**Product brief: tracked firefighting robot**

**Who needs it**
- Fire brigades that face tunnel, factory and refinery fires too dangerous for a crew.
- It drives to the fire without anyone aboard, tows its own supply hoses, and fights with water or foam.
- We expect to build 30 a year.

**Firefighting**
- One monitor for water and one for foam; only one fires at a time.
- Water: 80 L/s with 10 bar at the monitor's foot. Foam solution, ready mixed: at least 60 L/s at the same pressure.
- Supply pressure up to 16 bar.
- The water jet must be able to leave at least 2.7 m above the ground.
- Each monitor aims 80° to either side, and from level to 65° up.
- It must not tip when it fires at full height across an 8° slope.

**Driving**
- At least 6 km/h, and three hours at full power without a refill or charge.
- Tows two charged hoses: 10 kN in all, up to 5 kN on each inlet.
- Clears debris from its way with a push of 30 kN.
- At least 220 mm of ground clearance.

**Size and mass, ready to drive, monitors level and ahead**
- At most 4.1 m long, 2.0 m wide and 2.8 m high.
- At most 4.5 t.

**Must connect to**
- Two supply hoses with Storz 80 couplings.
- The station's 24 V charging and jump-start supply.

**Control and safety**
- Radio control from at least 250 m.
- If radio or power fails, it stops, holds everything where it is, and shuts off the water within 10 s.

**Environment**
- Radiant heat, smoke, spray, mud and rubble; foam concentrate in the waterways.
- Brigade workshops service it with ordinary tools.

# The design

**What the forces look like**

At 10 bar water leaves at √(2 × 10⁶ / 1000) = 44.7 m/s, so 80 L/s pushes back with 80 × 44.7 = 3.6 kN. I estimate the robot at 3.8 t, or 37 kN. A push of 30 kN therefore needs a grip of 0.8, which rules out a much lighter machine. Three hours at 55 kW would take 165 kWh of battery, about 1.1 t at 150 Wh/kg. A diesel needs about 45 L for it, so I choose a 55 kW diesel with hydraulic drives.

**Raising the jet inside a 2.8 m envelope**

A fixed mast with the water nozzle at 2.7 m fails: the foam monitor reaches 1.1 m higher than that nozzle, which makes 3.8 m. The monitors must travel low and rise at the fire. A single boom would turn them by its own swing and need a levelling cylinder. Two arms a side, 1800 mm long and 400 mm apart, form a parallelogram that keeps the module upright by itself.

A swing of 52° raises it by 1800 × (sin 16.3° + sin 35.7°) = 1556 mm, and the water nozzle's axis from 1.44 to 3.0 m. Two 80 mm cylinders at 120 bar push with 60 kN each. On their least lever of 426 mm they give 51 kN m. I allow 700 kg for the module, 350 kg for the arms and a jet pressing straight down: 12.4 + 3.1 + 6.5 = 22 kN m. Holding valves keep the load up without power.

**A high sprocket keeps the motor in the hull**

With the sprocket down at idler height, the drive's 200 mm pilot would cut through the belly plate. I put its centre at 560 mm, above the floor. The price is a track wrap of only 67°, about three teeth.

Each travel drive gives 3600 N m rated and 5300 N m peak. On a pitch radius of 200 mm that is 18 and 26 kN, so both pull 36 kN steadily. The sprocket hangs 190 mm outside the hull, which makes 5 kN m at the peak. Two 12.7 mm ribs behind each drive lead this into floor, ledge and engine bearer. In reverse the front idler takes twice the pull, 53 kN, so its recoil spring is preloaded to 60 kN.

**A blade that holds its own push**

A dozer blade clears the way. With the edge on the ground, 30 kN acts 318 mm below the pivots: 9.5 kN m. The 70/35 cylinder's rod side gives 60.6 kN at 210 bar. On its least lever of 175 mm that is 10.6 kN m. If one corner takes the whole push, the 114.3 × 12.7 beam bends with 30 kN × 520 mm; divided by 93 cm³, that is 168 MPa in S355. The edge is bolted-on wear steel.

**One swivel for every aiming axis**

Both barrels point through their pan and tilt axes, so the main jets have no lever on the motors. One swivel then serves everywhere: a stainless spigot with a 76 mm bore in two taper roller bearings, turned by a 56 : 1 worm; only the foam monitor's second tilt swivel idles without one. Spur gearing would need a brake that carries the load at all times; this worm holds itself at rest, and a motor brake guards it against shaking.

At 45 % efficiency the pan motor's 9 N m becomes 225 N m, and the tilt motor's 18 N m becomes 450 N m. The worst case is the foam monitor's second outlet, a spray drum for a wide foam blanket, 410 mm off the tilt axis: 910 N × 0.41 m = 373 N m. With the barrel upright the drum's weight and the seals' friction add to that, so the margin of 77 N m is thin and has to be tested. Both loads must be worked out first; if they exceed it, the drum has to stop short of upright, which the brief's 65° allows. Water at 16 bar thrusts on the 90 mm seal with 10 kN, which the bearings and a retaining ring take. Two seals with a weep hole between them show a leak before it reaches the grease.

**Water from the hoses to the nozzles**

Two Storz inlets join at the left rear. Jointed pipes along the arms would need more large swivels, so one hose of 102 mm bore arches to the module. It has 2410 mm free, of which full lift takes an estimated 2335 mm with bends of 500 mm radius. In the module the main divides to one valve for each monitor, and springs shut both in 6 s without power.

The water nozzle's ring gap of 2090 mm² passes 80 L/s with a discharge factor of 0.86. The foam rose has 2160 mm² and passes about 70 L/s at 0.72. Pipes are stainless 304 against foam concentrate. The DN80 section runs at 17 m/s, which costs pressure but keeps the module compact.

**Plate, pipe and one casting**

Thirty machines a year don't pay for press tools. Hull, arms, blade and module are laser-cut S355 and S235, mostly 6 to 13 mm thick, bent where that saves a seam, and welded. Welding pulls holes out of line, so pivot holes and bush seats are bored afterwards. Hood and deck are bent 3 mm sheet.

Wheels, pins, flanges and spigots are turned. Pipes are sawn or mandrel-bent between standard elbows and tees. The worm housing, with its crossing bores, is needed 120 times a year. That suits sand casting in A356, with 1.5° of draft and 3 mm of stock on the main machined faces.

I buy the engine, pumps, travel drives, tracks, cylinders, bearings, worm sets, gear motors, valves and controls.

**Lines across moving joints**

The monitors' two power feeds run inside the right lower arm, and the front camera's cable along the left one. Each rolls in a loose U at the front pins. Limited pan ranges avoid slip rings. The lift cylinders' hoses hang in a free U in each tower. The rear controls' cables run high along the right wall, clear of the silencer.

**Building and servicing it**

The hull is welded, bored and painted first. Running gear, tanks, engine and cooler follow, then blade, arms, inlet and covers. The module is completed on the bench with both monitors and pinned on; the feed hose and the inlet's cover come last. A bonnet opens over oil, air filter and fuses. A spare pin, stowed in the right tower, locks the raised arms.

**Check against the brief**

Size: met. Width is 1.81 m over the inlet cover's screws, length 3.67 m from level foam muzzle to tow eye, height 2.54 m over the drum, against 2.0, 4.1 and 2.8 m. Ground clearance: met, 260 mm against 220. Mass: 3.8 t by estimate, to be weighed.

Speed: met, 620°/s at the sprocket gives 2.2 m/s, or 7.8 km/h against 6. Endurance: about four hours from some 60 L at 15 L/h, to be tested. Towing: the drives' 36 kN covers 10 kN, though both hoses pull 0.78 m left of the middle and load the left track with 10.3 of its 18 kN; the inlets' 5 kN each is to be tested. Push: drives and blade cylinder suffice, but a grip of 0.8 is to be tested. If the tracks slip, ballast up to 4.5 t lowers the need to 0.68. With both hoses in tow the full push isn't possible, as 30 + 10 kN is more than the drives' steady 36 kN and, without ballast, more than the robot weighs. Whether it must do both at once is for the buyer to say.

Jet height: met, 3.0 m against 2.7 with the nozzle level. Flows of 80 and 70 L/s: to be tested, with the pressure lost on the way.

Aiming: the axes meet ±80° and 0 to 65°, with ±90° and −15 to 75° for water, ±160° and −5 to 90° for foam. In use the controller must also turn the idle monitor aside by itself; the model holds only the angles to keep out of so far. Water beyond 40° to the left and foam between −25° and 45° exclude each other, or they would collide; whichever comes second waits until the other is clear. A foam barrel left level and ahead would also catch a water jet that rises more than about 20°. So before water fires, the foam monitor turns to 90° on the nearer side, which takes about 4 s; before foam fires, the water monitor returns to level and ahead. The idle foam barrel reaches 1.7 m to the side and needs that room.

Tipping: the foam jet's 70 × 44.7 = 3.1 kN at 3.5 m gives 11 kN m. With the centre of mass at about 1.2 m, the weight holds about 21 kN m on 8°. To be tested. The controller also shuts the water above 12 bar when raised, and reckons this at the monitor's foot. Taken at its sensor, the limit would interrupt full flow with more than 2 bar of loss on the way, and elbows, tee and valve take about 1.8 × 1.45 = 2.6 bar at 17 m/s. The loss grows in step with the pressure at the foot, so for water the sensor may read about 12 × 12.6 / 10 = 15.1 bar. The exact loss is to be measured for each monitor. The jet then gives at most 13 kN m.

Storz 80 connections: met, with two couplings. The charging socket takes 24 V and 500 A, but the buyer must say which plug the station has. Shut-off: met when the power fails, 6 s. After a radio failure the watchdog must first cut the supply, within 4 s, which is to be tested. Brakes and holding valves keep tracks, lift, blade and aim still. Radio range, heat and the pipework at 16 bar: to be tested. Service with ordinary tools: met for daily checks and bolted units, missed for wheel and swivel bearings, which need a press. So each robot comes with a spare idler and a spare roller, complete with their bolted axles, and with a screw puller and a bearing heater for the swivels, which are still to be tried out; these spares and tools aren't in the model yet. Six mist heads cool the hood, but tracks and feed hose are exposed rubber. They need a water spray and a heat sleeve, sized for a heat load that the buyer must name. Smoke, spray, mud and rubble: not shown. The air cleaner's life in smoke has to be worked out, the relay box needs a spray rating, and the running gear a trial in mud and rubble.

Four weak spots stay open: the short sprocket wrap, which needs the track maker's check at 26 kN or a further roller; the shared pan space, on which the buyer must decide; the drum's tilt margin; and the feed hose's 75 mm of spare length, for which its maker must confirm the shortening. Under pressure a hose can shorten by 4 %, here 96 mm; the 2314 mm left still span the 2110 mm between its ends at full lift, but bend to a radius of about 460 mm. With the lift down its arch is tighter still: it turns 150° across a chord of 778 mm, a radius of about 400 mm. A free hose bends most at its crown, so I order one that is rated for 16 bar and a bend radius of 300 mm.

design.py (build123d, millimetres) builds the pieces and their assembly, and ends with product, the parts list, where each made piece names the folder of its shop programs. Part 1 of 6:

FILE: design.py
"""Tracked fire-fighting robot: a diesel-hydraulic crawler with a dozer blade, and a module on a
parallelogram lift that carries a water monitor and a foam monitor. The front is -y, the left side +x."""

from collections import defaultdict
from math import acos, atan2, copysign, cos, degrees, dist, hypot, pi, radians, sin, sqrt, tan

from build123d import *


# Stock
T1, T2, T3, T5, T6, T10, T13, T25, T38 = 1.52, 1.9, 3.04, 4.76, 6.35, 9.53, 12.7, 25.4, 38.1
DN50, DN80, DN90, DN100 = 60.325, 88.9, 101.6, 114.3  # pipe outside diameters
PIPE_WALL = {DN50: 4, DN80: 5.5, DN90: 5.5, DN100: 6.35}
ELBOW_R = {DN50: 50.8, DN80: 76.2, DN90: 88.9, DN100: 101.6}  # ASME B16.9 short-radius elbows
TEE_C, REDUCER_L = {DN80: 85.7, DN90: 95.3, DN100: 104.8}, 102  # ASME B16.9 tees, centre to end, and reducer
GROOVE, GROOVE_LAND, COUPLING_GAP, NIPPLE_L = {DN80: (84.9, 7.9), DN100: (110.1, 9.5)}, 15.9, 3, 45  # AWWA C606 cut grooves: diameter, width
PITCH = {3: 0.5, 4: 0.7, 5: 0.8, 6: 1, 8: 1.25, 10: 1.5, 12: 1.75, 16: 2, 20: 2.5}
CLEAR = {3: 3.4, 4: 4.5, 5: 5.5, 6: 6.6, 8: 9, 10: 11, 12: 13.5, 16: 17.5, 20: 22}
HEXAGON = {6: (10, 4, 5.2), 8: (13, 5.3, 6.8), 10: (16, 6.4, 8.4), 12: (18, 7.5, 10.8), 16: (24, 10, 14.8), 20: (30, 12.5, 18)}  # flats, head, nut
SEAT_UNDER, SEAT_OVER = 0.03, 0.02  # a bearing's seats, at the middle of N7 and m5
SOCKET_HOLE, SOCKET_H = 22, 16  # weld-on sockets in the pipes
SLIP = 0.4  # play of a tube or boss in a cut hole, for welding
EDGE_BREAK = 0.4  # the cut edges of sheet and plate are dressed by hand before bending, welding and paint; they are drawn square

# Hull
HULL_X, HULL_FRONT, HULL_REAR, BELLY_Z, HULL_TOP = 550, -300, 2090, 260, 745
HULL_IN, FLOOR_Z = HULL_X - T13, BELLY_Z + T13
NOSE = [(HULL_FRONT, FLOOR_Z), (HULL_FRONT, 720), (-240, 780), (-140, 780)]
RAM_SLOT = (96, 430, 664)  # width, bottom, top
BEAM, BEAM_YS = 101.6, (450, 1080)
LEDGE, LEDGE_FRONT, LEDGE_REAR, LEDGE_X = 50.8, -130, 2070, HULL_IN - 28
DECK_REAR, DECK_YS = 665, (-60, 280, 620)
HOOD = [(670, HULL_TOP), (670, 1390), (1640, 1720), (1535, 1460), (1495, HULL_TOP)]  # outline of a side panel
HOOD_LIP, HOOD_YS = 45, (760, 1080, 1400)
HOOD_SLOPE = degrees(atan2(HOOD[2][1] - HOOD[1][1], HOOD[2][0] - HOOD[1][0]))
HOOD_FRONT_ZS, HOOD_TOP_AT = (850, 1280), (100, 500, 880)
HATCH_AT, HATCH_SIZE, HATCH_STUD, HATCH_STUD_H = (1150, 890), (540, 210), 8, 4
BONNET_AT, BONNET_HOLE, BONNET_LAP, BONNET_GAP, BONNET_OPEN = 520, (620, 660), 25, 4, 100  # up the hood's slope, over air cleaner, oil filler, dipstick and fuses
HINGE_XS, HINGE_AT, HINGE_AXIS_H, HINGE_LEAF, HINGE_FLAP = (-200, 200), BONNET_AT + BONNET_HOLE[1] / 2 + BONNET_LAP + 15, 16, (8, 30), (5, -50)  # leaves: thickness, and the screws' place from the pin
HINGE_SCREW_XS, LATCH_AT, LATCH_CAM = (-22, 22), BONNET_AT - BONNET_HOLE[1] / 2 + 30, (45, 4)
INTAKE_ZS, LOUVRE_L = [829 + 42 * k for k in range(12)], 920
ROOF_Z, ROOF_FRONT, ROOF_YS, ROOF_LEDGE = 1720, 1645, (1720, 1940), (1680, 1980)
GRILLE_XS, GRILLE_FOOT = (-420, -140, 140, 420), 715
TOWER = [(1500, HULL_TOP), (HULL_REAR, HULL_TOP), (HULL_REAR, 1950, 130), (1735, 1950, 110), (1540, 1460, 300)]
TOWER_FOOT_Y, REST_YS = 1570, (20, 300)  # the outer cheek clears the track; the lowered module stands on the hull's sides
TOWER_BACK_TOP, TIE_AT, TIE_D = 1820, (2020, 1830), 76.2
TOW_AT = (HULL_REAR + 70, 420)

# Undercarriage
TRACK_X, TRACK_W, TRACK_PITCH, CARCASS, TREAD = 740, 320, 84, 30, 25
IDLER_R, ROLLER_R, SPROCKET_TEETH, TOOTH_H = 170, 90, 15, 30
CORD, TRACK_LINKS = CARCASS / 2, 55  # the pitch lies on the steel cord, in the middle of the carcass
SPROCKET_R = SPROCKET_TEETH * TRACK_PITCH / (2 * pi) - CORD
TRACK_T = CARCASS + TREAD
FRONT_IDLER, REAR_IDLER, SPROCKET_AT = (0, IDLER_R + TRACK_T), (1620, IDLER_R + TRACK_T), (1345, 560)
ROLLERS = [(340 + 315 * k, ROLLER_R + TRACK_T - 2) for k in range(4)]  # pressed 2 into the rubber
HUB_L, HUB_D, HUB_BORE, HUB_SEAT, RIM_W, AXLE_D = 186, 100, 62, 90, 36, 35.01
HORNS, HORN_H, DISC_GAP = (38, 90), 30, 95  # inside and outside; the discs guide the track within 2.5 a side, before the sprocket has used its 6.3
WHEEL_BEARING, WHEEL_SEAL, BEARING_END = (35, 72, 23), (45, 10), 75  # each wheel runs in oil, behind two cassette seals
COLLAR_END, LABYRINTH, TOOTH_CHAMFER = 95.5, (80, 87.5), 4  # the end collar's rim stands in a recess of the hub, 0.5 from its wall
RAIL_X, AXLE_SHIM, AXLE_SLOT = 97, 1, 35.3  # the axles' ends lie in slots of the rails
FRAME_IN = RAIL_X + T13
AXLE_L = 2 * (FRAME_IN - AXLE_SHIM)
FRAME_OUT, FRAME_BOTTOM, FRAME_TOP = FRAME_IN + T6, 90, 385
TENSIONER_Z, YOKE_END, BULKHEAD_Y, GREASE_Y, TAKE_UP = 300, 228, 900, 810, 40
GREASE_AT, GREASE_COVER, GREASE_SCREWS = (GREASE_Y, TENSIONER_Z - 20), (190, 105), (165, 80)
RECOIL_KN, RECOIL_D = 60, 130  # in reverse the front idler takes twice the pull, 53 kN at the drive's peak
YOKE_H, YOKE_X, SLIDE_BLOCK, FRAME_TOP_YS = 130, AXLE_L / 2 - T13, (60, 36), (140, 1090)
DRIVE_PILOT, DRIVE_FLANGE, DRIVE_PCD, DRIVE_BOLTS, DRIVE_HUB, DRIVE_RING_T = 200, 290, 250, 8, 210, 24
DRIVE_RING_D, SPROCKET_BORE, IDLER_HOLE_D, IDLER_HOLE_PCD = DRIVE_FLANGE + 10, DRIVE_HUB + 0.4, 64, 210
RIB_YS, RIB_DEPTH, RIB_KNEE, RIB_TOE = (SPROCKET_AT[0] - 115, SPROCKET_AT[0] + 115), 75, (115, 450), 80  # behind each drive ring

# Lift: two arms a side, of one length
ARM_L, ARM_SLOPE, ARM_GAP, ARM_DEPTH, ARM_W, FORK = 1800, 16.3, 400, 180, 80, 98
LIFT = 52
LOW_FRONT = (135, 920)
LOW_REAR = (LOW_FRONT[0] + ARM_L * cos(radians(ARM_SLOPE)), LOW_FRONT[1] + ARM_L * sin(radians(ARM_SLOPE)))
TOP_FRONT, TOP_REAR = (LOW_FRONT[0], LOW_FRONT[1] + ARM_GAP), (LOW_REAR[0], LOW_REAR[1] + ARM_GAP)
ARM_X, CHEEK_X = HULL_X + FORK / 2, HULL_X + FORK
ARM_LUG, LIFT_BASE = (720, -170), (1640, 990)
PIN_D, RAM_PIN_D, BOSS_D, BOSS_L, BUSH_D, BUSH_FLANGE = 50, 35, 80, 91, 56, 2.5  # the pins' holes are bored in line after welding
BOSS_STOCK = 1  # left in the bushes' seats of arms and blade, which are bored to size after welding too
PIN_CAP_D, CAP_T, PIN_UNDER, PIN_FLOAT, DOUBLER_D = 110, T10, 0.06, 0.5, 88
KEEPER, KEEPER_SCREWS, KEEPER_DEPTH, KEEPER_SLOT, PIN_END = (25, 70), 46, 6, T6 + 0.3, 14  # a keeper in a slot holds each pin against turning
KEEPER_ANGLES = {"tower": 180, "lift base": 90, "lift eye": 90, "module": 0, "blade": 0, "blade base": -90, "blade eye": 180, "lock": -90}
LOCK_REACH, LOCK_STOWED = 220, (2010, 1250)  # for service, a spare pin is moved from here to lie through the right tower, under the raised lower arm
LIFT_RAM = dict(bore=80, rod=45, tube=95, stroke=440, closed=762, base_w=FORK - 1, eye_w=ARM_W - 2 * (T6 + T10) - 1)

# Blade, raised
BLADE_W, BLADE_CENTRE, BLADE_R, BLADE_FROM, BLADE_TO, BLADE_FLAT = 1786, (-900, 875), 300, -29, -76, 62
BLADE_PIVOT, BLADE_ARM_X, BLADE_BEAM_AT, BLADE_EYE, BLADE_BASE = (-350, 318), 373, (-685, 568), (-435, 619), (110, 620)
BLADE_DROP, LUG_GAP, EDGE_W, EDGE_BEVEL, EDGE_ANGLE = 55, ARM_W - 2 * T13, 102, 10, 30
BLADE_BOSS = (63, 41, LUG_GAP - 2 * BUSH_FLANGE - 1)  # outside, seat, length
BLADE_BEAM_D = 114.3  # with the whole push on one corner it is stressed to 170 MPa
EDGE_XS, EDGE_LAP, EDGE_BOLT_AT, BACKER_W = [(k - 3.5) * 220 for k in range(8)], 56, 26, 56  # the edge lies on the board's face, over a bar behind it
PLOUGH_HEAD, PLOUGH_NECK = 24.7, 12.7  # DIN 608 M12
BLADE_ARM_W, ARM_CAP = 40, (32, 395)  # each arm is a box: 30 kN sideways on one alone stresses it to 220 MPa
BLADE_RAM = dict(bore=70, rod=35, tube=82, stroke=270, closed=540, base_w=LUG_GAP - 1, eye_w=LUG_GAP - 1)

# Module
MODULE_X, MODULE_Y, MODULE_Z, MODULE_TOP, COLUMN_REAR, COLUMN_TOP = 790, -25, 760, 1640, 335, 1768
MODULE_IN, MODULE_BACK = MODULE_X - T13, MODULE_Y + T10
CRADLE_X, CRADLE_Z, CHEEK_TOP = 406, 1237, 1430
TRUNNION_AT, TRUNNION_D = (LOW_FRONT[0], 1580), 180
BOX_X, BOX_FRONT, BOX_Z, SHELF_Z, SHELF_X, SILL_X = 185, -553, 847, 1087, 378, 630
TRAY_DEPTH = 30
SILL_SCREWS = [(x, y) for x in (-168, 168) for y in (-480, -80)]
GUSSET_X, GUSSET_END = 100, 285
CAMERA_Z, CAMERA_HOLE, LAMP_AT, BEACON_AT = 965, 60.4, (725, 1572), (MODULE_IN - 85, 40)
JUNCTION_AT, JUNCTION_SIZE, JUNCTION_HOLES = (-320, 1010), (300, 240, 90), (220, 200)
BOARD_SIZE, BOARD_HOLES, BOARD_XS, BOARD_T, STANDOFF = (120, 160), (110, 150), (-64, 64), 2, 10
CHARGING_VOLTS, PAN_AMPS, TILT_AMPS = 28.4, 12, 10

# Swivel of all monitor axes, along z from the back of its housing
WATER_BAR, JET_REACTION, DRUM_REACTION = 16, 3600, 910  # rated pressure; newtons at 80 L/s; newtons from the drum's sprayer at the rated pressure
WATER_BORE, NOSE_D, NOSE_END, NOSE_STEP, GLAND_BORE, GLAND_L, GLAND_T, PILOT_L = 76, 90, -22.5, 0.5, 90.4, 29, 17, 5
SEAL_GROOVE, SEAL_ZS, WEEP_Z, WEEP_D = (101, 4.2), (-19, -7), -11, 5.5  # ISO 7425-2 grooves; water that passes the first seal leaves between the two
HOUSING_D, HOUSING_H, CHAMBER_D, DRAFT, CAST_STOCK = 188, 93, 152, 1.5, 3
SWIVEL_BEARING, CUP_W, SHOULDER_D, WEB_T, RING_GROOVE, BEARING_SHIM = (100, 140, 25), 20, 126, 6, (96.5, 3), 1
BEARING_ZS, SPIGOT_D, SPIGOT_END, CAP_H, DUST_SEAL_W = (37, 75), 110, 140, 10, 12  # the cups stand back to back on these two shoulders
CAP_Z, CAP_TOP = HOUSING_H + CAP_H, BEARING_ZS[1] + SWIVEL_BEARING[2] + DUST_SEAL_W + 1
CAP_PCD, CAP_BOLTS, FLANGE_T, FLANGE_BOLTS = 168, 6, 14, 8
FLANGE_D, FLANGE_PCD, FLANGE_PILOT, FLANGE_RING = 165, 140, (100, 8), (110.6, 3)  # the horns' flanges: pilot, and the recess for an O-ring 100 x 4
DOWEL, DOWEL_HOLE, DOWEL_AT = (10, 24), 9.98, (-FLANGE_PCD / 2, 0)  # reamed under size, for a drive fit. The bolts hold 1200 N m by friction, and the dowel as much again, against the jet's 504
MODULE, WHEEL_TEETH, WHEEL_W, WHEEL_OUT, WHEEL_BORE, BACKLASH = 2.5, 56, 22, 148, SWIVEL_BEARING[0] + 0.1, 0.3
WORM_Y, WORM_Z, WORM_D, WORM_THREAD, BARREL_X, BARREL_D, PAD, PAD_HOLES = 84, 56, 27.5, 44, 80, 62, 72, 56
LEAD_ANGLE = 5.2
LEAD, WHEEL_D = pi * MODULE / cos(radians(LEAD_ANGLE)), MODULE * WHEEL_TEETH / cos(radians(LEAD_ANGLE))
WORM_BEARING, WORM_JOURNAL, WORM_SHANK, WORM_SEAT_X, WORM_BORE, TANG, SHIM_T = (17, 47, 14), 17.01, 22, 62, 36, 6.35, 0.5
WORM_SEAT_L = BARREL_X - WORM_SEAT_X + 0.3
KEY_W, KEY_L, KEY_SEAT = 9.525, 20, 45.2
KEYWAY_TOP, TANG_L, WORM_CAP, PAD_T, PAD_THREAD = KEY_SEAT + KEY_W + 0.3, 8, 69.85, 8, 15
GEARBOX_L, MOTOR_L, MOTOR_D = 110, 140, 70
# At its peak of 50 N m a main valve's actuator gives 21 W to disc and spring, and a change-over valve's 13 W; motor and gears pass on 35 %
SPRING_DRIVE, SMALL_DRIVE = ((200, 130, 140), 60), ((130, 90, 80), 38)  # housing, watts
VALVES = {"Branch valve": (DN50, 90, SMALL_DRIVE), "Main valve": (DN80, 120, SPRING_DRIVE), "Tube valve": (DN80, 50, SMALL_DRIVE)}  # pipe, length, actuator
VALVE_L = {name: length for name, (_, length, _) in VALVES.items()}

# Water monitor
LOWER_Y, LOWER_PAN, LOWER_TILT, NECK_L, LOOP_R, LOOP_LEG, WORM_LEAN = -383, -36, 33, 71, 89, 12, 20
LOWER_BACK = SHELF_Z - T10 - CAP_Z
LOWER_TILT_Z = LOWER_BACK + SPIGOT_END + NECK_L + ELBOW_R[DN80] + 2 * LOOP_R
LOWER_TILT_X = ELBOW_R[DN80] + SPIGOT_END
NOZZLE_D, NOZZLE_L, NOZZLE_THREAD, SLEEVE_D, SLEEVE_L, SLEEVE_AT, SLEEVE_TRAVEL = 112, 200, 100, 132, 110, 104, 25
SPIDER_D, SPIDER_T, SPIDER_HUB, BAFFLE_D, SLEEVE_GROOVE = 97, T10, 26, 84, 107
NOZZLE_SOCKET, NOZZLE_SOCKET_L, STUB_GROOVE, STUB_GROOVE_AT, STUB_GROOVE_W, STUB_GAP = 101, 10, 96, 4, 4, 2  # the nozzle's socket, and the groove for an O-ring 95 x 3 in it
NOZZLE_AT, SPIDER_AT, PUSH_ROD_AT, SADDLE_Z, SADDLE_ANGLES, SLEEVE_EYE = 18, 24, 80, 48, (-32, 32), 30

# Water main in the module. It is DN100 from the inlets to the tee, and loses under 4 bar at 80 L/s
MAIN_Z = LOWER_BACK - GLAND_L - ELBOW_R[DN80]
UPPER_Y = 265
UPPER_BACK = MAIN_Z + TEE_C[DN80] + VALVE_L["Main valve"] + GLAND_L
DECK_Z, DECK_END = UPPER_BACK + CAP_Z + T10, 375
FEED_X, FEED_Y, FEED_Z, FEED_R, HOSE_X, HOSE_RISE = 455, UPPER_Y + TEE_C[DN80] + ELBOW_R[DN80], 1605, 171, 740, 10
STAY_SCREWS = [(FEED_X - 50, DECK_END - 30), (FEED_X + 50, DECK_END - 30)]
TAIL_L, WASHER_T, DRAIN_Y, FEED_TAPPING = 140, 2.4, -100, 32
FEED_HOSE_D, TAIL_LAND, CRIMP_BORE, CRIMP_D = 114, 104, 113.4, 121  # the crimp squeezes the hose's wall of 6 by 20 % on the tail's lands
LOCK_GROOVE, LOCK_COLLAR = (104, 34, 44), (112, 50)  # diameter, from, to; diameter, to. The ferrule's lip takes the hose's 13 kN at 11 MPa
HOSE_BELLY, HOSE_CROWN = ((1930, 1640), 52), ((1460, 2260), 202)  # place and heading. 2410 of hose lie free; full lift takes 2335 with bends of radius 500

# Foam monitor
UPPER_TILT, TEE_Y, TEE_Z, HORN_R, HORN_X, TEE_NIPPLE, TEE_FLANGE_T = 42.5, 90, 1720, 140, 365, 90, 16
UPPER_TILT_Z = TEE_Z + sqrt(4 * HORN_R**2 - (UPPER_Y - TEE_Y) ** 2)
RISER_Y, RISER_Z = TEE_Y - TEE_C[DN90] - ELBOW_R[DN90], UPPER_BACK + SPIGOT_END + ELBOW_R[DN90]
TEE_END, UPPER_TILT_X = TEE_C[DN90] + TEE_NIPPLE + TEE_FLANGE_T, TEE_C[DN90] + SPIGOT_END
COLLAR_AT, COLLAR_D, COLLAR_L, FOAM_D, FOAM_L, MUZZLE_D, MUZZLE_L, SOCKET_L = 231, 165, 150, 188, 1070, 145, 275, 12
BRANCH_AT, BRANCH_SEAT, BRANCH_OUT, BRANCH_R, BRANCH_LEG = 135, 44, 255, 120, 15
# Water and concentrate come mixed from the pumper. Five jets meet in the collar, burst, and draw air through its windows
FORK_END, JET_D, JET_L, ROSE_T, ROSE_HOLES, ROSE_PCD, ROSE_LEAN, COLLAR_WEB, WINDOW = 175, 110, 62, 12, (16, 25), 50, 10, 28, (135, 19, 57)
JET_AT = FORK_END + VALVE_L["Tube valve"]
SPRAYER_BORE, SWIRL, SWIRL_HOLES, SWIRL_PCD, SWIRL_LEAN, SCREEN_AT = 19, (56, 16), (8, 14), 32, 25, 385  # a full cone of 40 degrees wets the whole mesh
DRUM_OUT, DRUM_AT, DRUM_D, DRUM_L, HOOP_D, HOOP_ARC, SPRAYER_L = 410, 710, 370, 515, 7.938, 359.8, 130
VENT_AT = TEE_NIPPLE / 3
FOAM_PAN, FOAM_TILT = (-160, 160), (-5, 90)
FOAM_KEEP_OUT = [{"pan": [-160, -140], "least tilt": 10}, {"pan": [100, 160], "least tilt": 30}]  # over the right arm and tower; over the feed hose
PAN_KEEP_OUT = {"water pan": [40, 90], "foam pan": [-25, 45]}  # degrees to the left, never both at once: this keeps the water monitor's tilt gland 30 from the foam riser
KNEE_AT = BRANCH_AT + BRANCH_R + BRANCH_LEG + VALVE_L["Branch valve"]
SPRAYER_AT = KNEE_AT + 2 * ELBOW_R[DN50]

# Inlet box
INLET_X, INLET_FRONT, INLET_REAR, INLET_BOTTOM, INLET_TOP, INLET_RADII = 900, 1730, 2015, 650, 1175, (70, 18)
COLLECTOR_AT, INLET_Z, STUB_L, STAND_PIPE, STUB_TAPPING = (782, 1835), 935, 125, 100, 101
INLET_BOLTS, INLET_SCREW_ZS = [(y, z) for y in (1761, 1950) for z in (800, 1120)], (700, 840, 980, 1120)
INLET_SCREW_Y, INLET_VENT, INLET_VENTS = 1983, (40, 10), [(y, z) for y in (1845, 1895, 1945) for z in (1105, 1125, 1145)]
INLET_GUSSET_ZS = (652, 829, 1010)

# Engine bay
BEARER_X, BEARER_Y, BEARER_L, BEARER_W, BEARER_H, MOUNT_YS, MOUNT_H = 240, 1140, 700, 110, 100, (1220, 1740), 50
CRANK_Z, ENGINE_Y, PUMP_BOLTS = 600, 1060, 146
TANK_AT, TANK_SIZE, TANK_FOOT = (290, 135), (370, 460, 410), 30
TANK_BOLTS = [(x, y) for x in (-155, 65) for y in (-TANK_SIZE[1] / 2 - 16, TANK_SIZE[1] / 2 + 16)]  # between the unions
OUTLET_Z, OUTLET_HOLE, RETURN_Z, RETURN_XS, FILLER_AT, FILLER_Y, SENDER_AT, TANK_DRAIN_AT = 150, 48, 350, (0, -100), (130, 365), 540, (0, 100), (0, -120)
SUCTION_X, STRAINER, DIP_D, DIFFUSER = 110, (80, 170), 34, (60, 110)  # the oil comes back under its surface at 0.3 m/s, and goes round the baffle's front end to the strainer
BAFFLE_X, BAFFLE_SIZE, MANHOLE_AT, MANHOLE_D, MANHOLE_PCD, MANHOLE_RIM = 45, (340, 295), (30, -70), 210, 244, 272
BATTERY_AT, BATTERY_SIZE, VALVES_AT, VALVES_HOLES = (-360, 760), (240, 420, 220), (350, 760), (140, 260)
COOLER_Y, CORE_SIZE, FAN_Z, AIR_SEAL, DUCT_GAP = 2010, (860, 90, 740), 380, (25, 10), 7  # 2.4 m3/s of fresh air take 50 kW away with a rise of 18 K
COOLER_YS, COOLANT_AT, COOLANT_TOP = (COOLER_Y - 40, COOLER_Y + 40), (250, 1900), ROOF_Z + 30
COOLER_TOP, COOLER_STAY, COOLER_STAY_SLOT = HULL_TOP + CORE_SIZE[2], (150, 65, 105), 14  # a stay holds each top corner to its tower: length, width, height
COOLER_STAY_X, COOLER_STAY_YS, COOLER_STAY_Z, COOLER_THREAD = CORE_SIZE[0] / 2 - 20, (COOLER_Y - 18, COOLER_Y + 18), COOLER_TOP - 80, 16  # its bolts
BOXES = {"Safety controller": ((850, 1220), (240, 180, 50)), "Radio receiver": ((1100, 1350), (180, 140, 60)), "Relay box": ((1100, 1130), (160, 160, 80))}
EXHAUST_TOP, STACK_H, STACK_REACH = ROOF_Z + 35, 90, 75
EXHAUST_AT, AERIAL_AT, STOP_XS, STOP_Z = (-250, 1760), (460, 1920), (-440, 440), 1600
KEY_X, ISOLATOR_AT, JUMP_AT = -220, (-440, 590), (-290, 560)
MIST_AT = [(x, s) for x in (-430, 430) for s in (130, 520, 900)]  # across, and up the hood's slope


# Ways of drawing


def polar(r, angle, centre=(0, 0)):
    return centre[0] + r * cos(radians(angle)), centre[1] + r * sin(radians(angle))


def circle_of(pcd, count, start=0):
    return [polar(pcd / 2, start + 360 * k / count) for k in range(count)]


def corners_of(w, h, centre=(0, 0)):
    return [(centre[0] + i * w / 2, centre[1] + j * h / 2) for i in (-1, 1) for j in (-1, 1)]


def mirrored(half):
    """An outline that is symmetric about x = 0, from its right half."""
    return [*half, *((-x, *rest) for x, *rest in reversed(half))]


def outline(points):
    """A face through (x, y) or (x, y, corner radius)."""
    spots, runs = [Vector(*p[:2]) for p in points], []
    for k, p in enumerate(points):
        at, radius = spots[k], p[2] if len(p) > 2 else 0
        back, on = (spots[k - 1] - at).normalized(), (spots[(k + 1) % len(spots)] - at).normalized()
        half = radians(back.get_angle(on)) / 2
        runs.append([at + back * radius / tan(half), at + (back + on).normalized() * (radius / sin(half) - radius), at + on * radius / tan(half)] if radius else [at])
    edges = []
    for run, after in zip(runs, runs[1:] + runs[:1]):
        edges += [Edge.make_three_point_arc(*run)] if len(run) == 3 else []
        edges += [Edge.make_line(run[-1], after[0])] if (run[-1] - after[0]).length > 1e-6 else []
    face = Face(Wire(edges))
    return face if face.normal_at().Z > 0 else -face


def tangents(circles):
    """For circles (x, y, r) in anticlockwise order: the outward direction of the straight from each to the next."""
    return [degrees(atan2(b[1] - a[1], b[0] - a[0]) - acos((a[2] - b[2]) / dist(a[:2], b[:2]))) for a, b in zip(circles, circles[1:] + circles[:1])]


def wrapped(circles):
    """The face inside a band round circles (x, y, r), given anticlockwise."""
    ways, edges = tangents(circles), []
    for k, (c, after) in enumerate(zip(circles, circles[1:] + circles[:1])):
        turn = (ways[k] - ways[k - 1]) % 360
        edges += [Edge.make_three_point_arc(*(polar(c[2], ways[k - 1] + turn * f, c) for f in (0, 0.5, 1)))] if c[2] else []
        edges.append(Edge.make_line(polar(c[2], ways[k], c), polar(after[2], ways[k], after)))
    return Face(Wire(edges))


def folded(points, t, r):
    """The section of a bent sheet: one face follows the points, the metal lies to their left. The inside radius is r, or a point's third number."""
    spots, insides = [Vector(*p[:2]) for p in points], [p[2] if len(p) > 2 else r for p in points]
    ways = [(b - a).normalized() for a, b in zip(spots, spots[1:])]
    near, far = [], []
    for at, r, before, after in zip(spots, insides, ways[:1] + ways, ways + ways[-1:]):
        turn, left = before.cross(after).Z, Vector(0, 0, 1).cross(before + after) / (1 + before.dot(after))
        radii = (0, 0) if abs(turn) < 1e-9 else (r + t, r) if turn > 0 else (r, r + t)
        near.append((at.X, at.Y, radii[0]))
        far.append(((at + left * t).X, (at + left * t).Y, radii[1]))
    return outline(near + far[::-1])


def holes(d, *points):
    with Locations(*points):
        Circle(d / 2, mode=Mode.SUBTRACT)


def window(w, h, r, *points):
    with Locations(*points):
        RectangleRounded(w, h, r, mode=Mode.SUBTRACT)


def keeper_place(name, d, at):
    """A keeper beside a pin of diameter d; its x points away from the pin."""
    return Location(at, KEEPER_ANGLES[name]) * Pos(d / 2 - KEEPER_DEPTH + KEEPER[0] / 2 + 0.1, 0)


def keeper_holes(name, d, *pins):
    holes(8, *[(keeper_place(name, d, at) * Pos(0, way * KEEPER_SCREWS / 2)).position for at in pins for way in (-1, 1)])


def turned(profile, mode=Mode.ADD):
    """Revolves a profile of (diameter, z) about z."""
    revolve(Plane.XZ * outline([(d / 2, z) for d, z in profile]), Axis.Z, mode=mode)


def rod(d, a, b, mode=Mode.ADD):
    add(Solid.make_cylinder(d / 2, dist(a, b), Plane(a, z_dir=Vector(b) - Vector(a))), mode=mode)


def block(xs, ys, zs, r=0, mode=Mode.ADD):
    box = Solid.make_box(xs[1] - xs[0], ys[1] - ys[0], zs[1] - zs[0], Plane((xs[0], ys[0], zs[0])))
    add(box.fillet(r, box.edges().filter_by(Axis.Z)) if r else box, mode=mode)


def drilled(d, depth, way, *points):
    add([Solid.make_cylinder(d / 2, depth, Plane(p, z_dir=way)) for p in points], mode=Mode.SUBTRACT)


def tapped(size, depth, way, *points):
    """Blind threads, drilled two pitches deeper."""
    core, floor = (size - PITCH[size]) / 2, depth + 2 * PITCH[size]
    shape = outline([(0, 0), (size / 2, 0), (size / 2, depth), (core, depth), (core, floor), (0, floor + 0.6 * core)])
    add([Plane(p, z_dir=way) * Solid.revolve(Plane.XZ * shape, 360, Axis.Z) for p in points], mode=Mode.SUBTRACT)


def bent_path(*moves):
    """A centre line from the origin along +x: a length, or (degrees, radius) to the left."""
    at, heading, edges = (0, 0), 0, []
    for move in moves:
        if isinstance(move, tuple):
            angle, r = move
            hand = 90 if angle > 0 else -90
            spots = [polar(r, heading - hand + angle * f, polar(r, heading + hand, at)) for f in (0, 0.5, 1)]
            edges.append(Edge.make_three_point_arc(*spots))
            at, heading = spots[2], heading + angle
        else:
            edges.append(Edge.make_line(at, at := polar(move, heading, at)))
    return Wire(edges)


def bent_tube(d, wall, *moves):
    with BuildPart() as tube:
        with BuildSketch(Plane.YZ):
            Circle(d / 2)
            holes(d - 2 * wall, (0, 0))
        sweep(path=bent_path(*moves))
    return tube.part


def ring(inner, outer, length, start=0):
    with BuildPart() as part:
        with BuildSketch(Plane.XY.offset(start)):
            Circle(outer / 2)
            holes(inner, (0, 0))
        extrude(amount=length)
    return part.part


def pipe(d, length):
    return ring(d - 2 * PIPE_WALL[d], d, length)


def strip(w, h, t):
    with BuildPart() as part:
        with BuildSketch():
            Rectangle(w, h, align=(Align.CENTER, Align.MIN))
        extrude(amount=t)
    return part.part


X, Y, Z = Vector(1, 0, 0), Vector(0, 1, 0), Vector(0, 0, 1)


# Hull: a weldment. Side plates are drawn in (y, z), cross plates in (x, z).

# Ways for hoses and cables, each with a grommet
HOSE_HOLE_AT, HARNESS_HOLE_AT, CHEEK_HOLE_AT, PLATE_HOLE_AT = (1760, 850), (TOP_REAR[0] + 100, 1600), (LOW_FRONT[0], 1110), (-125, 1000)
TOWER_LOOP = [(1920, 770), (1920, 960)]  # each lift cylinder's hoses and cable lie in a free U in its tower, which pays out as the cylinder swings up
MIST_OUTLET, HARNESS_LOOP = 24, 410
MIST_HOLE_AT = (COLLECTOR_AT[1] + DN100 / 2 + SOCKET_H + MIST_OUTLET, 1065)
LOCK_AT = polar((ARM_DEPTH + RAM_PIN_D) / 2 + 1, ARM_SLOPE - LIFT - 90, polar(-LOCK_REACH, ARM_SLOPE - LIFT, LOW_REAR))
MIST_HOLE, CABLE_HOLE, PLATE_HOLE, HARNESS_HOLE = 40, 30, 50, 80
MIST_TAPPING = MIST_HOLE_AT[1] - INLET_Z - TEE_C[DN100]


def make_hull_side():
    rest = [(REST_YS[1] + 15, HULL_TOP), (REST_YS[1], MODULE_Z), (REST_YS[0], MODULE_Z), (REST_YS[0] - 15, HULL_TOP)]
    with BuildPart() as side:
        with BuildSketch():
            add(outline([(HULL_FRONT, BELLY_Z), (HULL_REAR, BELLY_Z), (HULL_REAR, HULL_TOP), *rest, (NOSE[3][0] + 60, HULL_TOP), (NOSE[3][0] + 25, NOSE[3][1], 12), (*NOSE[2], 12), (*NOSE[1], 12)]))
            with Locations(*[(y + SLIP / 2, FLOOR_Z + (BEAM + SLIP) / 2) for y in BEAM_YS]):  # each beam lies in a corner of its hole
                Rectangle(BEAM + SLIP, BEAM + SLIP, mode=Mode.SUBTRACT)
            holes(DRIVE_PILOT + 4, SPROCKET_AT)
        extrude(amount=T13)
    return side.part


def tank_bolts():
    return [(hand * TANK_AT[0] + x, TANK_AT[1] + y) for hand in (1, -1) for x, y in TANK_BOLTS]


def battery_bolts():
    return [(BATTERY_AT[0], BATTERY_AT[1] + way * (BATTERY_SIZE[1] / 2 + 25)) for way in (-1, 1)]


def make_belly_plate():
    with BuildPart() as belly:
        with BuildSketch():
            add(outline(mirrored([(HULL_IN, HULL_FRONT), (HULL_IN, HULL_REAR)])))
            holes(10, *tank_bolts(), *battery_bolts(), *corners_of(*VALVES_HOLES, VALVES_AT))
            holes(40, (0, 600), (0, 1950))  # bilge drains
            holes(50, *[(hand * TANK_AT[0] + TANK_DRAIN_AT[0], TANK_AT[1] + TANK_DRAIN_AT[1]) for hand in (1, -1)])  # under the tanks' drains
            holes(90, (0, 1500))  # under the sump plug
        extrude(amount=T13)
    return belly.part


def blade_lug_xs():
    return [hand * BLADE_ARM_X + x for hand in (1, -1) for x in (-LUG_GAP / 2 - T13, LUG_GAP / 2)]


def make_nose_plate():
    with BuildPart() as nose:
        with BuildSketch(Plane.YZ):
            add(folded(NOSE[::-1], T6, 10))
        extrude(amount=HULL_IN, both=True)
        with BuildSketch(Plane.XZ.offset(-HULL_FRONT)):
            with Locations((0, sum(RAM_SLOT[1:]) / 2)):
                RectangleRounded(RAM_SLOT[0], RAM_SLOT[2] - RAM_SLOT[1], 20)
            with Locations(*[(x + T13 / 2, BLADE_PIVOT[1]) for x in blade_lug_xs()]):
                Rectangle(T13 + SLIP, 2 * (BLADE_PIVOT[1] - FLOOR_Z) + SLIP)
        extrude(amount=-T6, mode=Mode.SUBTRACT)
    return nose.part


def make_tail_plate():
    with BuildPart() as tail:
        with BuildSketch():
            add(outline(mirrored([(HULL_IN, FLOOR_Z), (HULL_IN, HULL_TOP)])))
            holes(8, *[(x, GRILLE_FOOT) for x in GRILLE_XS])
            holes(CAMERA_HOLE, JUMP_AT)
        extrude(amount=T13)
    return tail.part


def make_tow_eye():
    with BuildPart() as eye:
        with BuildSketch():
            add(wrapped([(HULL_REAR, TOW_AT[1] - 90, 0), (*TOW_AT, 50), (HULL_REAR, TOW_AT[1] + 90, 0)]))
            holes(45, TOW_AT)
        extrude(amount=T25)
    return eye.part


def make_cross_beam():
    with BuildPart() as beam:
        with BuildSketch():
            RectangleRounded(BEAM, BEAM, 2 * T6)
            window(BEAM - 2 * T6, BEAM - 2 * T6, T6, (0, 0))
        extrude(amount=TRACK_X - FRAME_OUT, both=True)
    return beam.part


def ledge(front, rear, ys, size):
    """An angle along z, its corner at the origin, tapped in the leg that lies along x."""
    with BuildPart() as angle:
        with BuildSketch(Plane.XY.offset(front)):
            add(outline([(0, 0), (LEDGE, 0), (LEDGE, T10), (T10, T10), (T10, LEDGE), (0, LEDGE)]))
        extrude(amount=rear - front)
        drilled(size, T10, Y, *[(HULL_IN - LEDGE_X, 0, y) for y in ys])
    return angle.part


def make_right_ledge():
    return ledge(LEDGE_FRONT, LEDGE_REAR, (*DECK_YS, *HOOD_YS, *COOLER_YS), 8)


def make_left_ledge():
    return ledge(-LEDGE_REAR, -LEDGE_FRONT, [-y for y in (*DECK_YS, *HOOD_YS, *COOLER_YS)], 8)


def make_roof_ledge():
    middle = sum(ROOF_LEDGE) / 2
    return ledge(ROOF_LEDGE[0] - middle, ROOF_LEDGE[1] - middle, [y - middle for y in ROOF_YS], 8)


def make_blade_lug():
    r = BLADE_PIVOT[1] - FLOOR_Z
    with BuildPart() as lug:
        with BuildSketch():
            add(wrapped([(*BLADE_PIVOT, r), (-160, FLOOR_Z, 0), (-160, FLOOR_Z + 2 * r, 0)]))
            holes(RAM_PIN_D, BLADE_PIVOT)
            keeper_holes("blade", RAM_PIN_D, BLADE_PIVOT)
        extrude(amount=T13)
    return lug.part


def make_ram_post():
    """Its keel hands the ram's moment to the nose plate and the front cross beam."""
    nose, beam = HULL_FRONT + T6, BEAM_YS[0] - BEAM / 2
    with BuildPart() as post:
        with BuildSketch():
            add(wrapped([(90, FLOOR_Z, 0), (beam, FLOOR_Z, 0), (beam, FLOOR_Z + 90, 0), (*BLADE_BASE, 48)]))
            add(outline([(nose, FLOOR_Z), (120, FLOOR_Z), (120, FLOOR_Z + 140), (nose, FLOOR_Z + 50)]))
            holes(RAM_PIN_D, BLADE_BASE)
            keeper_holes("blade base", RAM_PIN_D, BLADE_BASE)
        extrude(amount=T13)
    return post.part


def make_engine_bearer():
    with BuildPart() as bearer:
        with BuildSketch(Plane.XZ):
            add(folded([(BEARER_W / 2, 0), (BEARER_W / 2, BEARER_H), (-BEARER_W / 2, BEARER_H), (-BEARER_W / 2, 0)], T6, 8))
        extrude(amount=-BEARER_L)
        drilled(CLEAR[12], T6, -Z, *[(0, y - BEARER_Y, BEARER_H) for y in MOUNT_YS])
    return bearer.part


def make_drive_ring():
    with BuildPart() as seat:
        turned([(DRIVE_PILOT, 0), (DRIVE_RING_D, 0), (DRIVE_RING_D, DRIVE_RING_T - 1), (DRIVE_RING_D - 2, DRIVE_RING_T), (DRIVE_PILOT + 2, DRIVE_RING_T), (DRIVE_PILOT, DRIVE_RING_T - 1)])
        drilled(16, DRIVE_RING_T, -Z, *[(*p, DRIVE_RING_T) for p in circle_of(DRIVE_PCD, DRIVE_BOLTS, 22.5)])
    return seat.part


def make_drive_rib():
    """Backs the drive ring, and leads the track's pull on the overhung sprocket into the ledge, the belly and the engine bearer.
    At the drive's peak the hull's side is stressed to 60 MPa, and the sprocket leans 0.07 degrees."""
    toe, top, leg = BEARER_X + BEARER_W / 2, HULL_TOP - T10, HULL_IN - T10 - SLIP
    with BuildPart() as rib:
        with BuildSketch():
            add(outline([(toe, FLOOR_Z + 10), (toe + 10, FLOOR_Z), (HULL_IN - 12, FLOOR_Z), (HULL_IN, FLOOR_Z + 12), (HULL_IN, HULL_TOP - LEDGE - 8), (leg, HULL_TOP - LEDGE), (leg, top - 8), (leg - 8, top),
                         (HULL_IN - LEDGE, top), (HULL_IN - RIB_DEPTH, top - 60, 60), (HULL_IN - RIB_KNEE[0], RIB_KNEE[1], 80), (toe, FLOOR_Z + RIB_TOE)]))
        extrude(amount=T13)
    return rib.part


def tower_cheek(inner):
    with BuildPart() as cheek:
        with BuildSketch():
            add(outline(TOWER if inner else [(TOWER_FOOT_Y, HULL_TOP), *TOWER[1:], (TOWER[0][0] + 5, HULL_TOP + 85, 30)]))
            holes(PIN_D, LOW_REAR, TOP_REAR)
            holes(RAM_PIN_D, LIFT_BASE, LOCK_AT, LOCK_STOWED)
            holes(MIST_HOLE, MIST_HOLE_AT)
            if inner:
                holes(HARNESS_HOLE, HOSE_HOLE_AT, HARNESS_HOLE_AT)
                holes(8, *[(y, COOLER_STAY_Z) for y in COOLER_STAY_YS])
                keeper_holes("tower", PIN_D, LOW_REAR, TOP_REAR)
                keeper_holes("lift base", RAM_PIN_D, LIFT_BASE)
            else:
                holes(10, *INLET_BOLTS)
                keeper_holes("lock", RAM_PIN_D, LOCK_AT, LOCK_STOWED)
        extrude(amount=T13)
    return cheek.part


def make_inner_tower_cheek():
    return tower_cheek(True)


def make_outer_tower_cheek():
    return tower_cheek(False)


def make_tower_back():
    return strip(FORK, TOWER_BACK_TOP - HULL_TOP, T10)


def make_tower_foot():
    return strip(FORK, HULL_REAR - T10 - TOWER_FOOT_Y, T10)


def make_tower_tie():
    return ring(TIE_D - 2 * T6, TIE_D, 2 * HULL_IN)


# Covers


def make_deck():
    with BuildPart() as deck:
        with BuildSketch(Plane.YZ):
            add(folded([(NOSE[3][0] + 2, NOSE[3][1]), (NOSE[3][0] + 2, HULL_TOP), (DECK_REAR, HULL_TOP)], T3, 4))
        extrude(amount=HULL_IN - 1, both=True)
        drilled(CLEAR[8], T3, Z, *[(x, y, HULL_TOP) for x in (-LEDGE_X, LEDGE_X) for y in DECK_YS])
        drilled(86, T3, Z, *[(x + FILLER_AT[0], FILLER_Y, HULL_TOP) for x in (-TANK_AT[0], TANK_AT[0])])  # the fillers stand behind the lowered module
        drilled(22.3, T3, Z, (*ISOLATOR_AT, HULL_TOP))
    return deck.part


CLINCH_HOLE, STUD_HOLE = 8.7, 5.95  # for self-clinching nuts and studs M6


def box_screws(name):
    at, (w, h, _) = BOXES[name]
    return [(at[0], at[1] + way * (h / 2 + 12)) for way in (-1, 1)]


def hatch_screws():
    """Below the lift cylinder and above the track, where a key reaches them with the lift down."""
    (y, z), (w, h) = HATCH_AT, HATCH_SIZE
    return [(y - w / 2 + 15, z - 60), (y, z - h / 2 + 15), (y + w / 2 - 15, z - 60)]


def hatch_studs():
    """The hatch's top edge slides up under their heads"""
    return [(HATCH_AT[0] + i * (HATCH_SIZE[0] / 2 - 60), HATCH_AT[1] + HATCH_SIZE[1] / 2 - 12) for i in (-1, 0, 1)]


def hood_side(hand):
    """A panel with lips bent inward at its foot, front and top; hand is 1 on the left, -1 on the right."""
    x, bend = hand * (HULL_IN - 1), 4
    lips = [(HOOD[4], HOOD[0], [HOOD[4][0] - y for y in HOOD_YS], CLEAR[8]), (HOOD[0], HOOD[1], [z - HULL_TOP for z in HOOD_FRONT_ZS], CLINCH_HOLE), (HOOD[1], HOOD[2], HOOD_TOP_AT, CLINCH_HOLE)]
    with BuildPart() as panel:
        with BuildSketch(Plane.YZ.offset(x)):
            add(outline(HOOD))
            for a, b, _, _ in lips:
                with Locations(Location(((a[0] + b[0]) / 2, (a[1] + b[1]) / 2), degrees(atan2(b[1] - a[1], b[0] - a[0])))):
                    Rectangle(dist(a, b) + 40, 2 * (bend + T3), mode=Mode.SUBTRACT)
            window(HATCH_SIZE[0] - 60, HATCH_SIZE[1] - 60, 20, HATCH_AT)
            holes(CLINCH_HOLE, *hatch_screws())
            holes(6, *hatch_studs())  # tapped: each stud's shoulder seats on the sheet, and a nut locks it
            if hand < 0:
                holes(STUD_HOLE, *[p for name in BOXES for p in box_screws(name)])
        extrude(amount=-hand * T3)
        for a, b, spots, d in lips:
            along = Vector(0, b[0] - a[0], b[1] - a[1]).normalized()
            inward, start = along.cross(X), Vector(x, *a)
            with BuildSketch(Plane(start + along * 50, x_dir=inward, z_dir=inward.cross(X * -hand))):
                add(folded([(0, HOOD_LIP), (0, 0), (bend + T3, 0)], T3, bend))
            extrude(amount=dist(a, b) - 100, dir=along)
            drilled(d, T3, inward, *[Vector(hand * LEDGE_X, *a) + along * s for s in spots])
    return panel.part


def make_left_hood_side():
    return hood_side(1)


def make_right_hood_side():
    return hood_side(-1)


def on_hood(x, s, rise=0):
    """A place on the hood's slope, s from its front edge."""
    return Pos(x, *HOOD[1]) * Rot(HOOD_SLOPE, 0, 0) * Pos(0, s, rise)


def make_hood():
    with BuildPart() as hood:
        with BuildSketch(Plane.YZ):
            add(folded([(HOOD[0][0], HULL_TOP + 5), HOOD[1], HOOD[2]], T3, 8))
        extrude(amount=HULL_IN - 1, both=True)
        up = on_hood(0, 0).z_axis.direction
        drilled(CLEAR[6], T3, -Y, *[(x, HOOD[0][0], z) for x in (-LEDGE_X, LEDGE_X) for z in HOOD_FRONT_ZS])
        drilled(CLEAR[6], T3, up, *[on_hood(x, s).position for x in (-LEDGE_X, LEDGE_X) for s in HOOD_TOP_AT])
        drilled(CLEAR[16], T3, up, *[on_hood(*p).position for p in MIST_AT])
        drilled(CLINCH_HOLE, T3, up, *[on_hood(x + dx, HINGE_AT + HINGE_LEAF[1]).position for x in HINGE_XS for dx in HINGE_SCREW_XS])
        with BuildSketch(Plane(on_hood(0, BONNET_AT))):
            RectangleRounded(*BONNET_HOLE, 15)
        extrude(amount=T3, mode=Mode.SUBTRACT)
        with BuildSketch(Plane.XZ.offset(-HOOD[0][0])):  # air intake
            with Locations(*[(0, z) for z in INTAKE_ZS]), GridLocations(230, 0, 4, 1):
                SlotOverall(200, 24)
        extrude(amount=T3, mode=Mode.SUBTRACT)
    return hood.part


def make_bonnet():
    """About its middle. Two torque hinges of 10 N m hold its 16 N m wherever it is left."""
    with BuildPart() as bonnet:
        with BuildSketch():
            RectangleRounded(BONNET_HOLE[0] + 2 * BONNET_LAP, BONNET_HOLE[1] + 2 * BONNET_LAP, 15)
            holes(CLINCH_HOLE, *[(x + dx, HINGE_AT + HINGE_FLAP[1] - BONNET_AT) for x in HINGE_XS for dx in HINGE_SCREW_XS])
            holes(22.3, (0, LATCH_AT - BONNET_AT))
        extrude(amount=T3)
    return bonnet.part


def make_hood_louvre():
    """Sheds water past one row of intake slots; from the hood's face, at the row's middle."""
    with BuildPart() as louvre:
        with BuildSketch(Plane.YZ):
            add(folded([polar(40, 235, (0, 14)), (0, 14), (0, 29)], T2, 2))
        extrude(amount=LOUVRE_L / 2, both=True)
    return louvre.part


def make_service_hatch():
    with BuildPart() as hatch:
        with BuildSketch():
            with Locations(HATCH_AT):
                RectangleRounded(*HATCH_SIZE, 15)
            holes(CLEAR[6], *hatch_screws())
            with Locations(*[(y, z + 10) for y, z in hatch_studs()]):
                SlotCenterToCenter(20, HATCH_STUD + 1, rotation=90, mode=Mode.SUBTRACT)
        extrude(amount=T3)
    return hatch.part

def make_rear_cover():  # roof and radiator grille
    with BuildPart() as cover:
        with BuildSketch(Plane.YZ):
            add(folded([(ROOF_FRONT, ROOF_Z), (HULL_REAR, ROOF_Z), (HULL_REAR, GRILLE_FOOT - 25)], T3, 8))
        extrude(amount=HULL_IN - 1, both=True)
        drilled(CLEAR[8], T3, Z, *[(x, y, ROOF_Z) for x in (-LEDGE_X, LEDGE_X) for y in ROOF_YS])
        drilled(90, T3, Z, (*EXHAUST_AT, ROOF_Z))
        drilled(68, T3, Z, (*COOLANT_AT, ROOF_Z))
        drilled(CLEAR[16], T3, Z, (*AERIAL_AT, ROOF_Z))
        with BuildSketch(Plane.XZ.offset(-HULL_REAR)):
            with Locations((0, 1130)), GridLocations(270, 44, 3, 15):
                SlotOverall(240, 24)
            with Locations(*[(x, GRILLE_FOOT) for x in GRILLE_XS]):
                Circle(CLEAR[8] / 2)
            with Locations(*[(x, STOP_Z) for x in (*STOP_XS, KEY_X)]):
                Circle(22.3 / 2)
            with Locations((0, STOP_Z)):
                Circle(CAMERA_HOLE / 2)
        extrude(amount=-T3, mode=Mode.SUBTRACT)
    return cover.part


# Tanks for fuel and oil: they share base and ends


def tank_shell(outlet_x, return_d, manhole=False):
    w, l, h = TANK_SIZE
    with BuildPart() as shell:
        with BuildSketch(Plane.YZ):
            add(folded([(l / 2, T5), (l / 2, h), (-l / 2, h), (-l / 2, T5)], T3, 6))
        extrude(amount=w / 2 - T3, both=True)
        drilled(26, T3, -Z, (*SENDER_AT, h))
        drilled(60, T3, -Y, (FILLER_AT[0], l / 2, FILLER_AT[1]))
        drilled(OUTLET_HOLE, T3, -Y, (outlet_x, l / 2, OUTLET_Z))
        drilled(return_d, T3, -Y, *[(x, l / 2, RETURN_Z) for x in RETURN_XS])
        if manhole:
            drilled(MANHOLE_D, T3, -Z, (*MANHOLE_AT, h))
    return shell.part


def make_tank_shell():
    return tank_shell(0, 26)


def make_oil_tank_shell():
    """After welding it is pickled and wiped out through its manhole."""
    return tank_shell(SUCTION_X, DIP_D, True)


def make_tank_baffle():
    """From the tank's rear wall along -x. Its foot is notched for the seam, and so that both sides drain."""
    long, high = BAFFLE_SIZE
    with BuildPart() as baffle:
        with BuildSketch():
            add(outline([(-15, 0), (0, 15), (0, high), (-long, high, 20), (-long, 0)]))
        extrude(amount=T3)
    return baffle.part


def manhole_plate(t, hole, bore=0):
    with BuildPart() as plate:
        with BuildSketch():
            Circle(MANHOLE_RIM / 2)
            holes(hole, *circle_of(MANHOLE_PCD, 8))
            if bore:
                holes(bore, (0, 0))
        extrude(amount=t)
    return plate.part


def make_manhole_ring():
    """The tank's top shuts its threads from below."""
    return manhole_plate(T10, 8, MANHOLE_D + 6)


def make_manhole_cover():
    return manhole_plate(T5, CLEAR[8])


def make_tank_end():
    _, l, h = TANK_SIZE
    with BuildPart() as end:
        with BuildSketch():
            add(outline(mirrored([(l / 2, T5), (l / 2, h, 6 + T3)])))
        extrude(amount=T3)
    return end.part


def make_tank_base():
    with BuildPart() as base:
        with BuildSketch():
            RectangleRounded(TANK_SIZE[0] + 12, TANK_SIZE[1] + 2 * TANK_FOOT, 10)
            holes(CLEAR[10], *TANK_BOLTS)
            holes(22, TANK_DRAIN_AT)
        extrude(amount=T5)
    return base.part


def make_battery_stop():
    return strip(25, 200, T10)


def make_battery_strap():
    _, l, h = BATTERY_SIZE
    with BuildPart() as strap:
        with BuildSketch(Plane.YZ):
            add(folded([(-l / 2 - 45, 0), (-l / 2 - 0.3, 0), (-l / 2 - 0.3, h), (l / 2 + 0.3, h), (l / 2 + 0.3, 0), (l / 2 + 45, 0)], T3, 3.5))
        extrude(amount=25, both=True)
        drilled(CLEAR[10], T3, Z, *[(0, y - BATTERY_AT[1], 0) for _, y in battery_bolts()])
    return strap.part


def make_cooler_stay():
    """Drawn on the left, from the middle of the cooler's top. Its slots take up the hull's width and the cooler's height, and its legs give as the cooler warms."""
    (long, wide, high), ys = COOLER_STAY, [y - COOLER_Y for y in COOLER_STAY_YS]
    with BuildPart() as stay:
        with BuildSketch(Plane.XZ):
            add(folded([(HULL_IN, T5 - high), (HULL_IN, T5), (HULL_IN - long, T5)], T5, 6))
        extrude(amount=wide / 2, both=True)
        with BuildSketch():
            with Locations(*[(COOLER_STAY_X, y) for y in ys]):
                SlotOverall(COOLER_STAY_SLOT, CLEAR[8])
        extrude(amount=T5, mode=Mode.SUBTRACT)
        with BuildSketch(Plane.YZ.offset(HULL_IN)):
            with Locations(*[(y, COOLER_STAY_Z - COOLER_TOP) for y in ys]):
                SlotOverall(COOLER_STAY_SLOT, CLEAR[8], rotation=90)
        extrude(amount=-T5, mode=Mode.SUBTRACT)
    return stay.part


# Undercarriage


def make_frame_side():
    with BuildPart() as side:
        with BuildSketch():
            low = FRONT_IDLER[1] - FRAME_BOTTOM
            add(wrapped([(FRONT_IDLER[0] + 10, FRONT_IDLER[1], low), (*REAR_IDLER, low), (1480, FRAME_TOP - 60, 60), (140, FRAME_TOP - 60, 60)]))
            holes(CLEAR[20], REAR_IDLER, *ROLLERS)
            window(SLIDE_BLOCK[0] + 2 * TAKE_UP, SLIDE_BLOCK[1] + 0.6, 2, FRONT_IDLER)
            window(GREASE_COVER[0] - 60, GREASE_COVER[1] - 25, 12, GREASE_AT)
            holes(2 * (SPROCKET_R + 32), SPROCKET_AT)
            holes(6, *corners_of(*GREASE_SCREWS, GREASE_AT))
        extrude(amount=T6)
    return side.part


def axle_slot(at, angle):
    """A seat for an axle's end, with a flared mouth toward the angle."""
    r = AXLE_SLOT / 2
    holes(AXLE_SLOT, at)
    add(outline([(0, -r), (25, -r), (100, -r - 18), (100, r + 18), (25, r), (0, r)]).moved(Location(at, angle)), mode=Mode.SUBTRACT)


def make_roller_rail():
    (front, z), (rear, high) = ROLLERS[0], REAR_IDLER
    with BuildPart() as rail:
        with BuildSketch():
            add(outline([(front - 60, z - 45, 20), (rear - 150, z - 45, 60), (rear + 55, high - 50, 20), (rear + 55, high + 50, 20), (rear - 60, high + 50, 20), (rear - 200, z + 50, 60), (front - 60, z + 50, 20)]))
            for at in (REAR_IDLER, *ROLLERS):
                axle_slot(at, -90)
        extrude(amount=T13)
    return rail.part


def make_frame_top():
    return strip(2 * FRAME_IN, FRAME_TOP_YS[1] - FRAME_TOP_YS[0], T6)


def make_frame_bulkhead():
    with BuildPart() as bulkhead:
        with BuildSketch():
            add(outline(mirrored([(FRAME_IN, TENSIONER_Z - 55), (FRAME_IN, FRAME_TOP - T6)])))
            holes(CLEAR[16], (0, TENSIONER_Z))
        extrude(amount=T25)
    return bulkhead.part


def make_frame_web():
    """Backs the frame's side where a cross beam meets it; the tensioner passes through."""
    with BuildPart() as web:
        with BuildSketch():
            add(outline(mirrored([(FRAME_IN, TENSIONER_Z - 100), (FRAME_IN, FRAME_TOP - T6)])))
            with Locations((0, TENSIONER_Z)):
                SlotOverall(RECOIL_D + 14, RECOIL_D + 6, mode=Mode.SUBTRACT)
        extrude(amount=T13)
    return web.part


def make_slide_block():
    with BuildPart() as slide:
        with BuildSketch():
            RectangleRounded(*SLIDE_BLOCK, 3)
            holes(CLEAR[20], (0, 0))
        extrude(amount=T10)
    return slide.part


def make_slide_plate():
    return ring(CLEAR[20], 70, T6)


def make_grease_cover():
    with BuildPart() as cover:
        with BuildSketch():
            RectangleRounded(*GREASE_COVER, 10)
            holes(CLEAR[6], *corners_of(*GREASE_SCREWS))
        extrude(amount=T3)
    return cover.part


def make_yoke_arm():
    """Its tail slides under the frame's top."""
    top = FRAME_TOP - T6 - SLIP
    with BuildPart() as arm:
        with BuildSketch():
            add(wrapped([(*FRONT_IDLER, 50), (YOKE_END, TENSIONER_Z - YOKE_H / 2, 0), (YOKE_END, top, 0), (YOKE_END - 60, top, 0)]))
            axle_slot(FRONT_IDLER, 180)
        extrude(amount=T13)
    return arm.part


def make_yoke_plate():
    with BuildPart() as plate:
        with BuildSketch():
            Rectangle(2 * YOKE_X, YOKE_H)
            holes(31, (0, 0))
        extrude(amount=T38)
    return plate.part


def wheel_hub(seat):
    shoulder, end, slip, (recess, floor) = BEARING_END - WHEEL_BEARING[2], HUB_L / 2, HUB_SEAT - 0.15, LABYRINTH
    half = [(HUB_BORE, shoulder), (seat, shoulder), (seat, floor - 1 - (WHEEL_BEARING[1] - seat) / 2), (WHEEL_BEARING[1] + 2, floor), (recess, floor), (recess, end), (slip - 2, end), (slip, end - 2), (slip, DISC_GAP / 2), (HUB_D, DISC_GAP / 2)]
    with BuildPart() as hub:
        turned([*half, *((d, -z) for d, z in reversed(half))])
    return hub.part


def make_wheel_hub():
    """The discs slip on and are welded; the bearing seats are bored after that. It is filled with oil through the thread in its middle."""
    with BuildPart() as hub:
        add(wheel_hub(WHEEL_BEARING[1] - SEAT_UNDER))
        drilled(10, HUB_D / 2, -X, (HUB_D / 2, 0, 0))
    return hub.part


def make_wheel_collar():
    """Pressed on the axle, against the bearing. The seal sits on its neck, and its rim shuts the hub's end but for a labyrinth."""
    bore, neck, rim, face = AXLE_D - 0.03, WHEEL_SEAL[0], LABYRINTH[0] - 1, LABYRINTH[1] + 1
    with BuildPart() as collar:
        turned([(bore, BEARING_END + 0.5), (bore + 1, BEARING_END), (neck - 1.5, BEARING_END), (neck, BEARING_END + 1.5), (neck, face), (rim, face), (rim, HUB_L / 2), (neck + 10, COLLAR_END), (bore, COLLAR_END)])
    return collar.part


def make_wheel_axle():
    end, shoulder = AXLE_L / 2, BEARING_END - WHEEL_BEARING[2]
    half = [(0, end), (AXLE_D - 2, end), (AXLE_D, end - 1), (AXLE_D, shoulder), (43, shoulder)]
    with BuildPart() as axle:
        turned([*half, *((d, -z) for d, z in reversed(half))])
        for way in (1, -1):
            tapped(20, 40, Z * -way, (0, 0, way * end))
    return axle.part


IDLER_HOLES = circle_of(IDLER_HOLE_PCD, 6)


def wheel_disc(r, lightening=()):
    with BuildPart() as disc:
        turned([(HUB_SEAT + 2, 0), (2 * r - 6, 0), (2 * r, 3), (2 * r, RIM_W - 3), (2 * r - 6, RIM_W), (HUB_SEAT + 2, RIM_W), (HUB_SEAT, RIM_W - 1), (HUB_SEAT, 1)])
        if lightening:
            drilled(IDLER_HOLE_D, RIM_W, Z, *[(*p, 0) for p in lightening])
    return disc.part


def make_idler_disc():
    return wheel_disc(IDLER_R, IDLER_HOLES)


def make_roller_disc():
    return wheel_disc(ROLLER_R)


JACKING_HOLES = circle_of(DRIVE_PCD, 4, 22.5)


def sprocket_blank():
    with BuildPart() as sprocket:
        with BuildSketch() as teeth:
            Circle(SPROCKET_R)
            with PolarLocations(SPROCKET_R, SPROCKET_TEETH):
                add(outline([(-4, -23), (TOOTH_H, -14, 6), (TOOTH_H, 14, 6), (-4, 23)]))
            fillet([v for v in teeth.vertices() if hypot(v.X, v.Y) < SPROCKET_R + 1], 4)
            holes(SPROCKET_BORE, (0, 0))
            holes(CLEAR[16], *circle_of(DRIVE_PCD, DRIVE_BOLTS))
            holes(8, *JACKING_HOLES)
        extrude(amount=T25)
    return sprocket.part


def make_sprocket():
    """The tips of its teeth are chamfered, to find the track's windows."""
    tip, c = 2 * (SPROCKET_R + TOOTH_H), TOOTH_CHAMFER
    with BuildPart() as sprocket:
        add(sprocket_blank())
        for z, way in ((0, 1), (T25, -1)):
            turned([(tip - 2 * c, z), (tip + 2, z), (tip + 2, z + way * (c + 1))], Mode.SUBTRACT)
    return sprocket.part
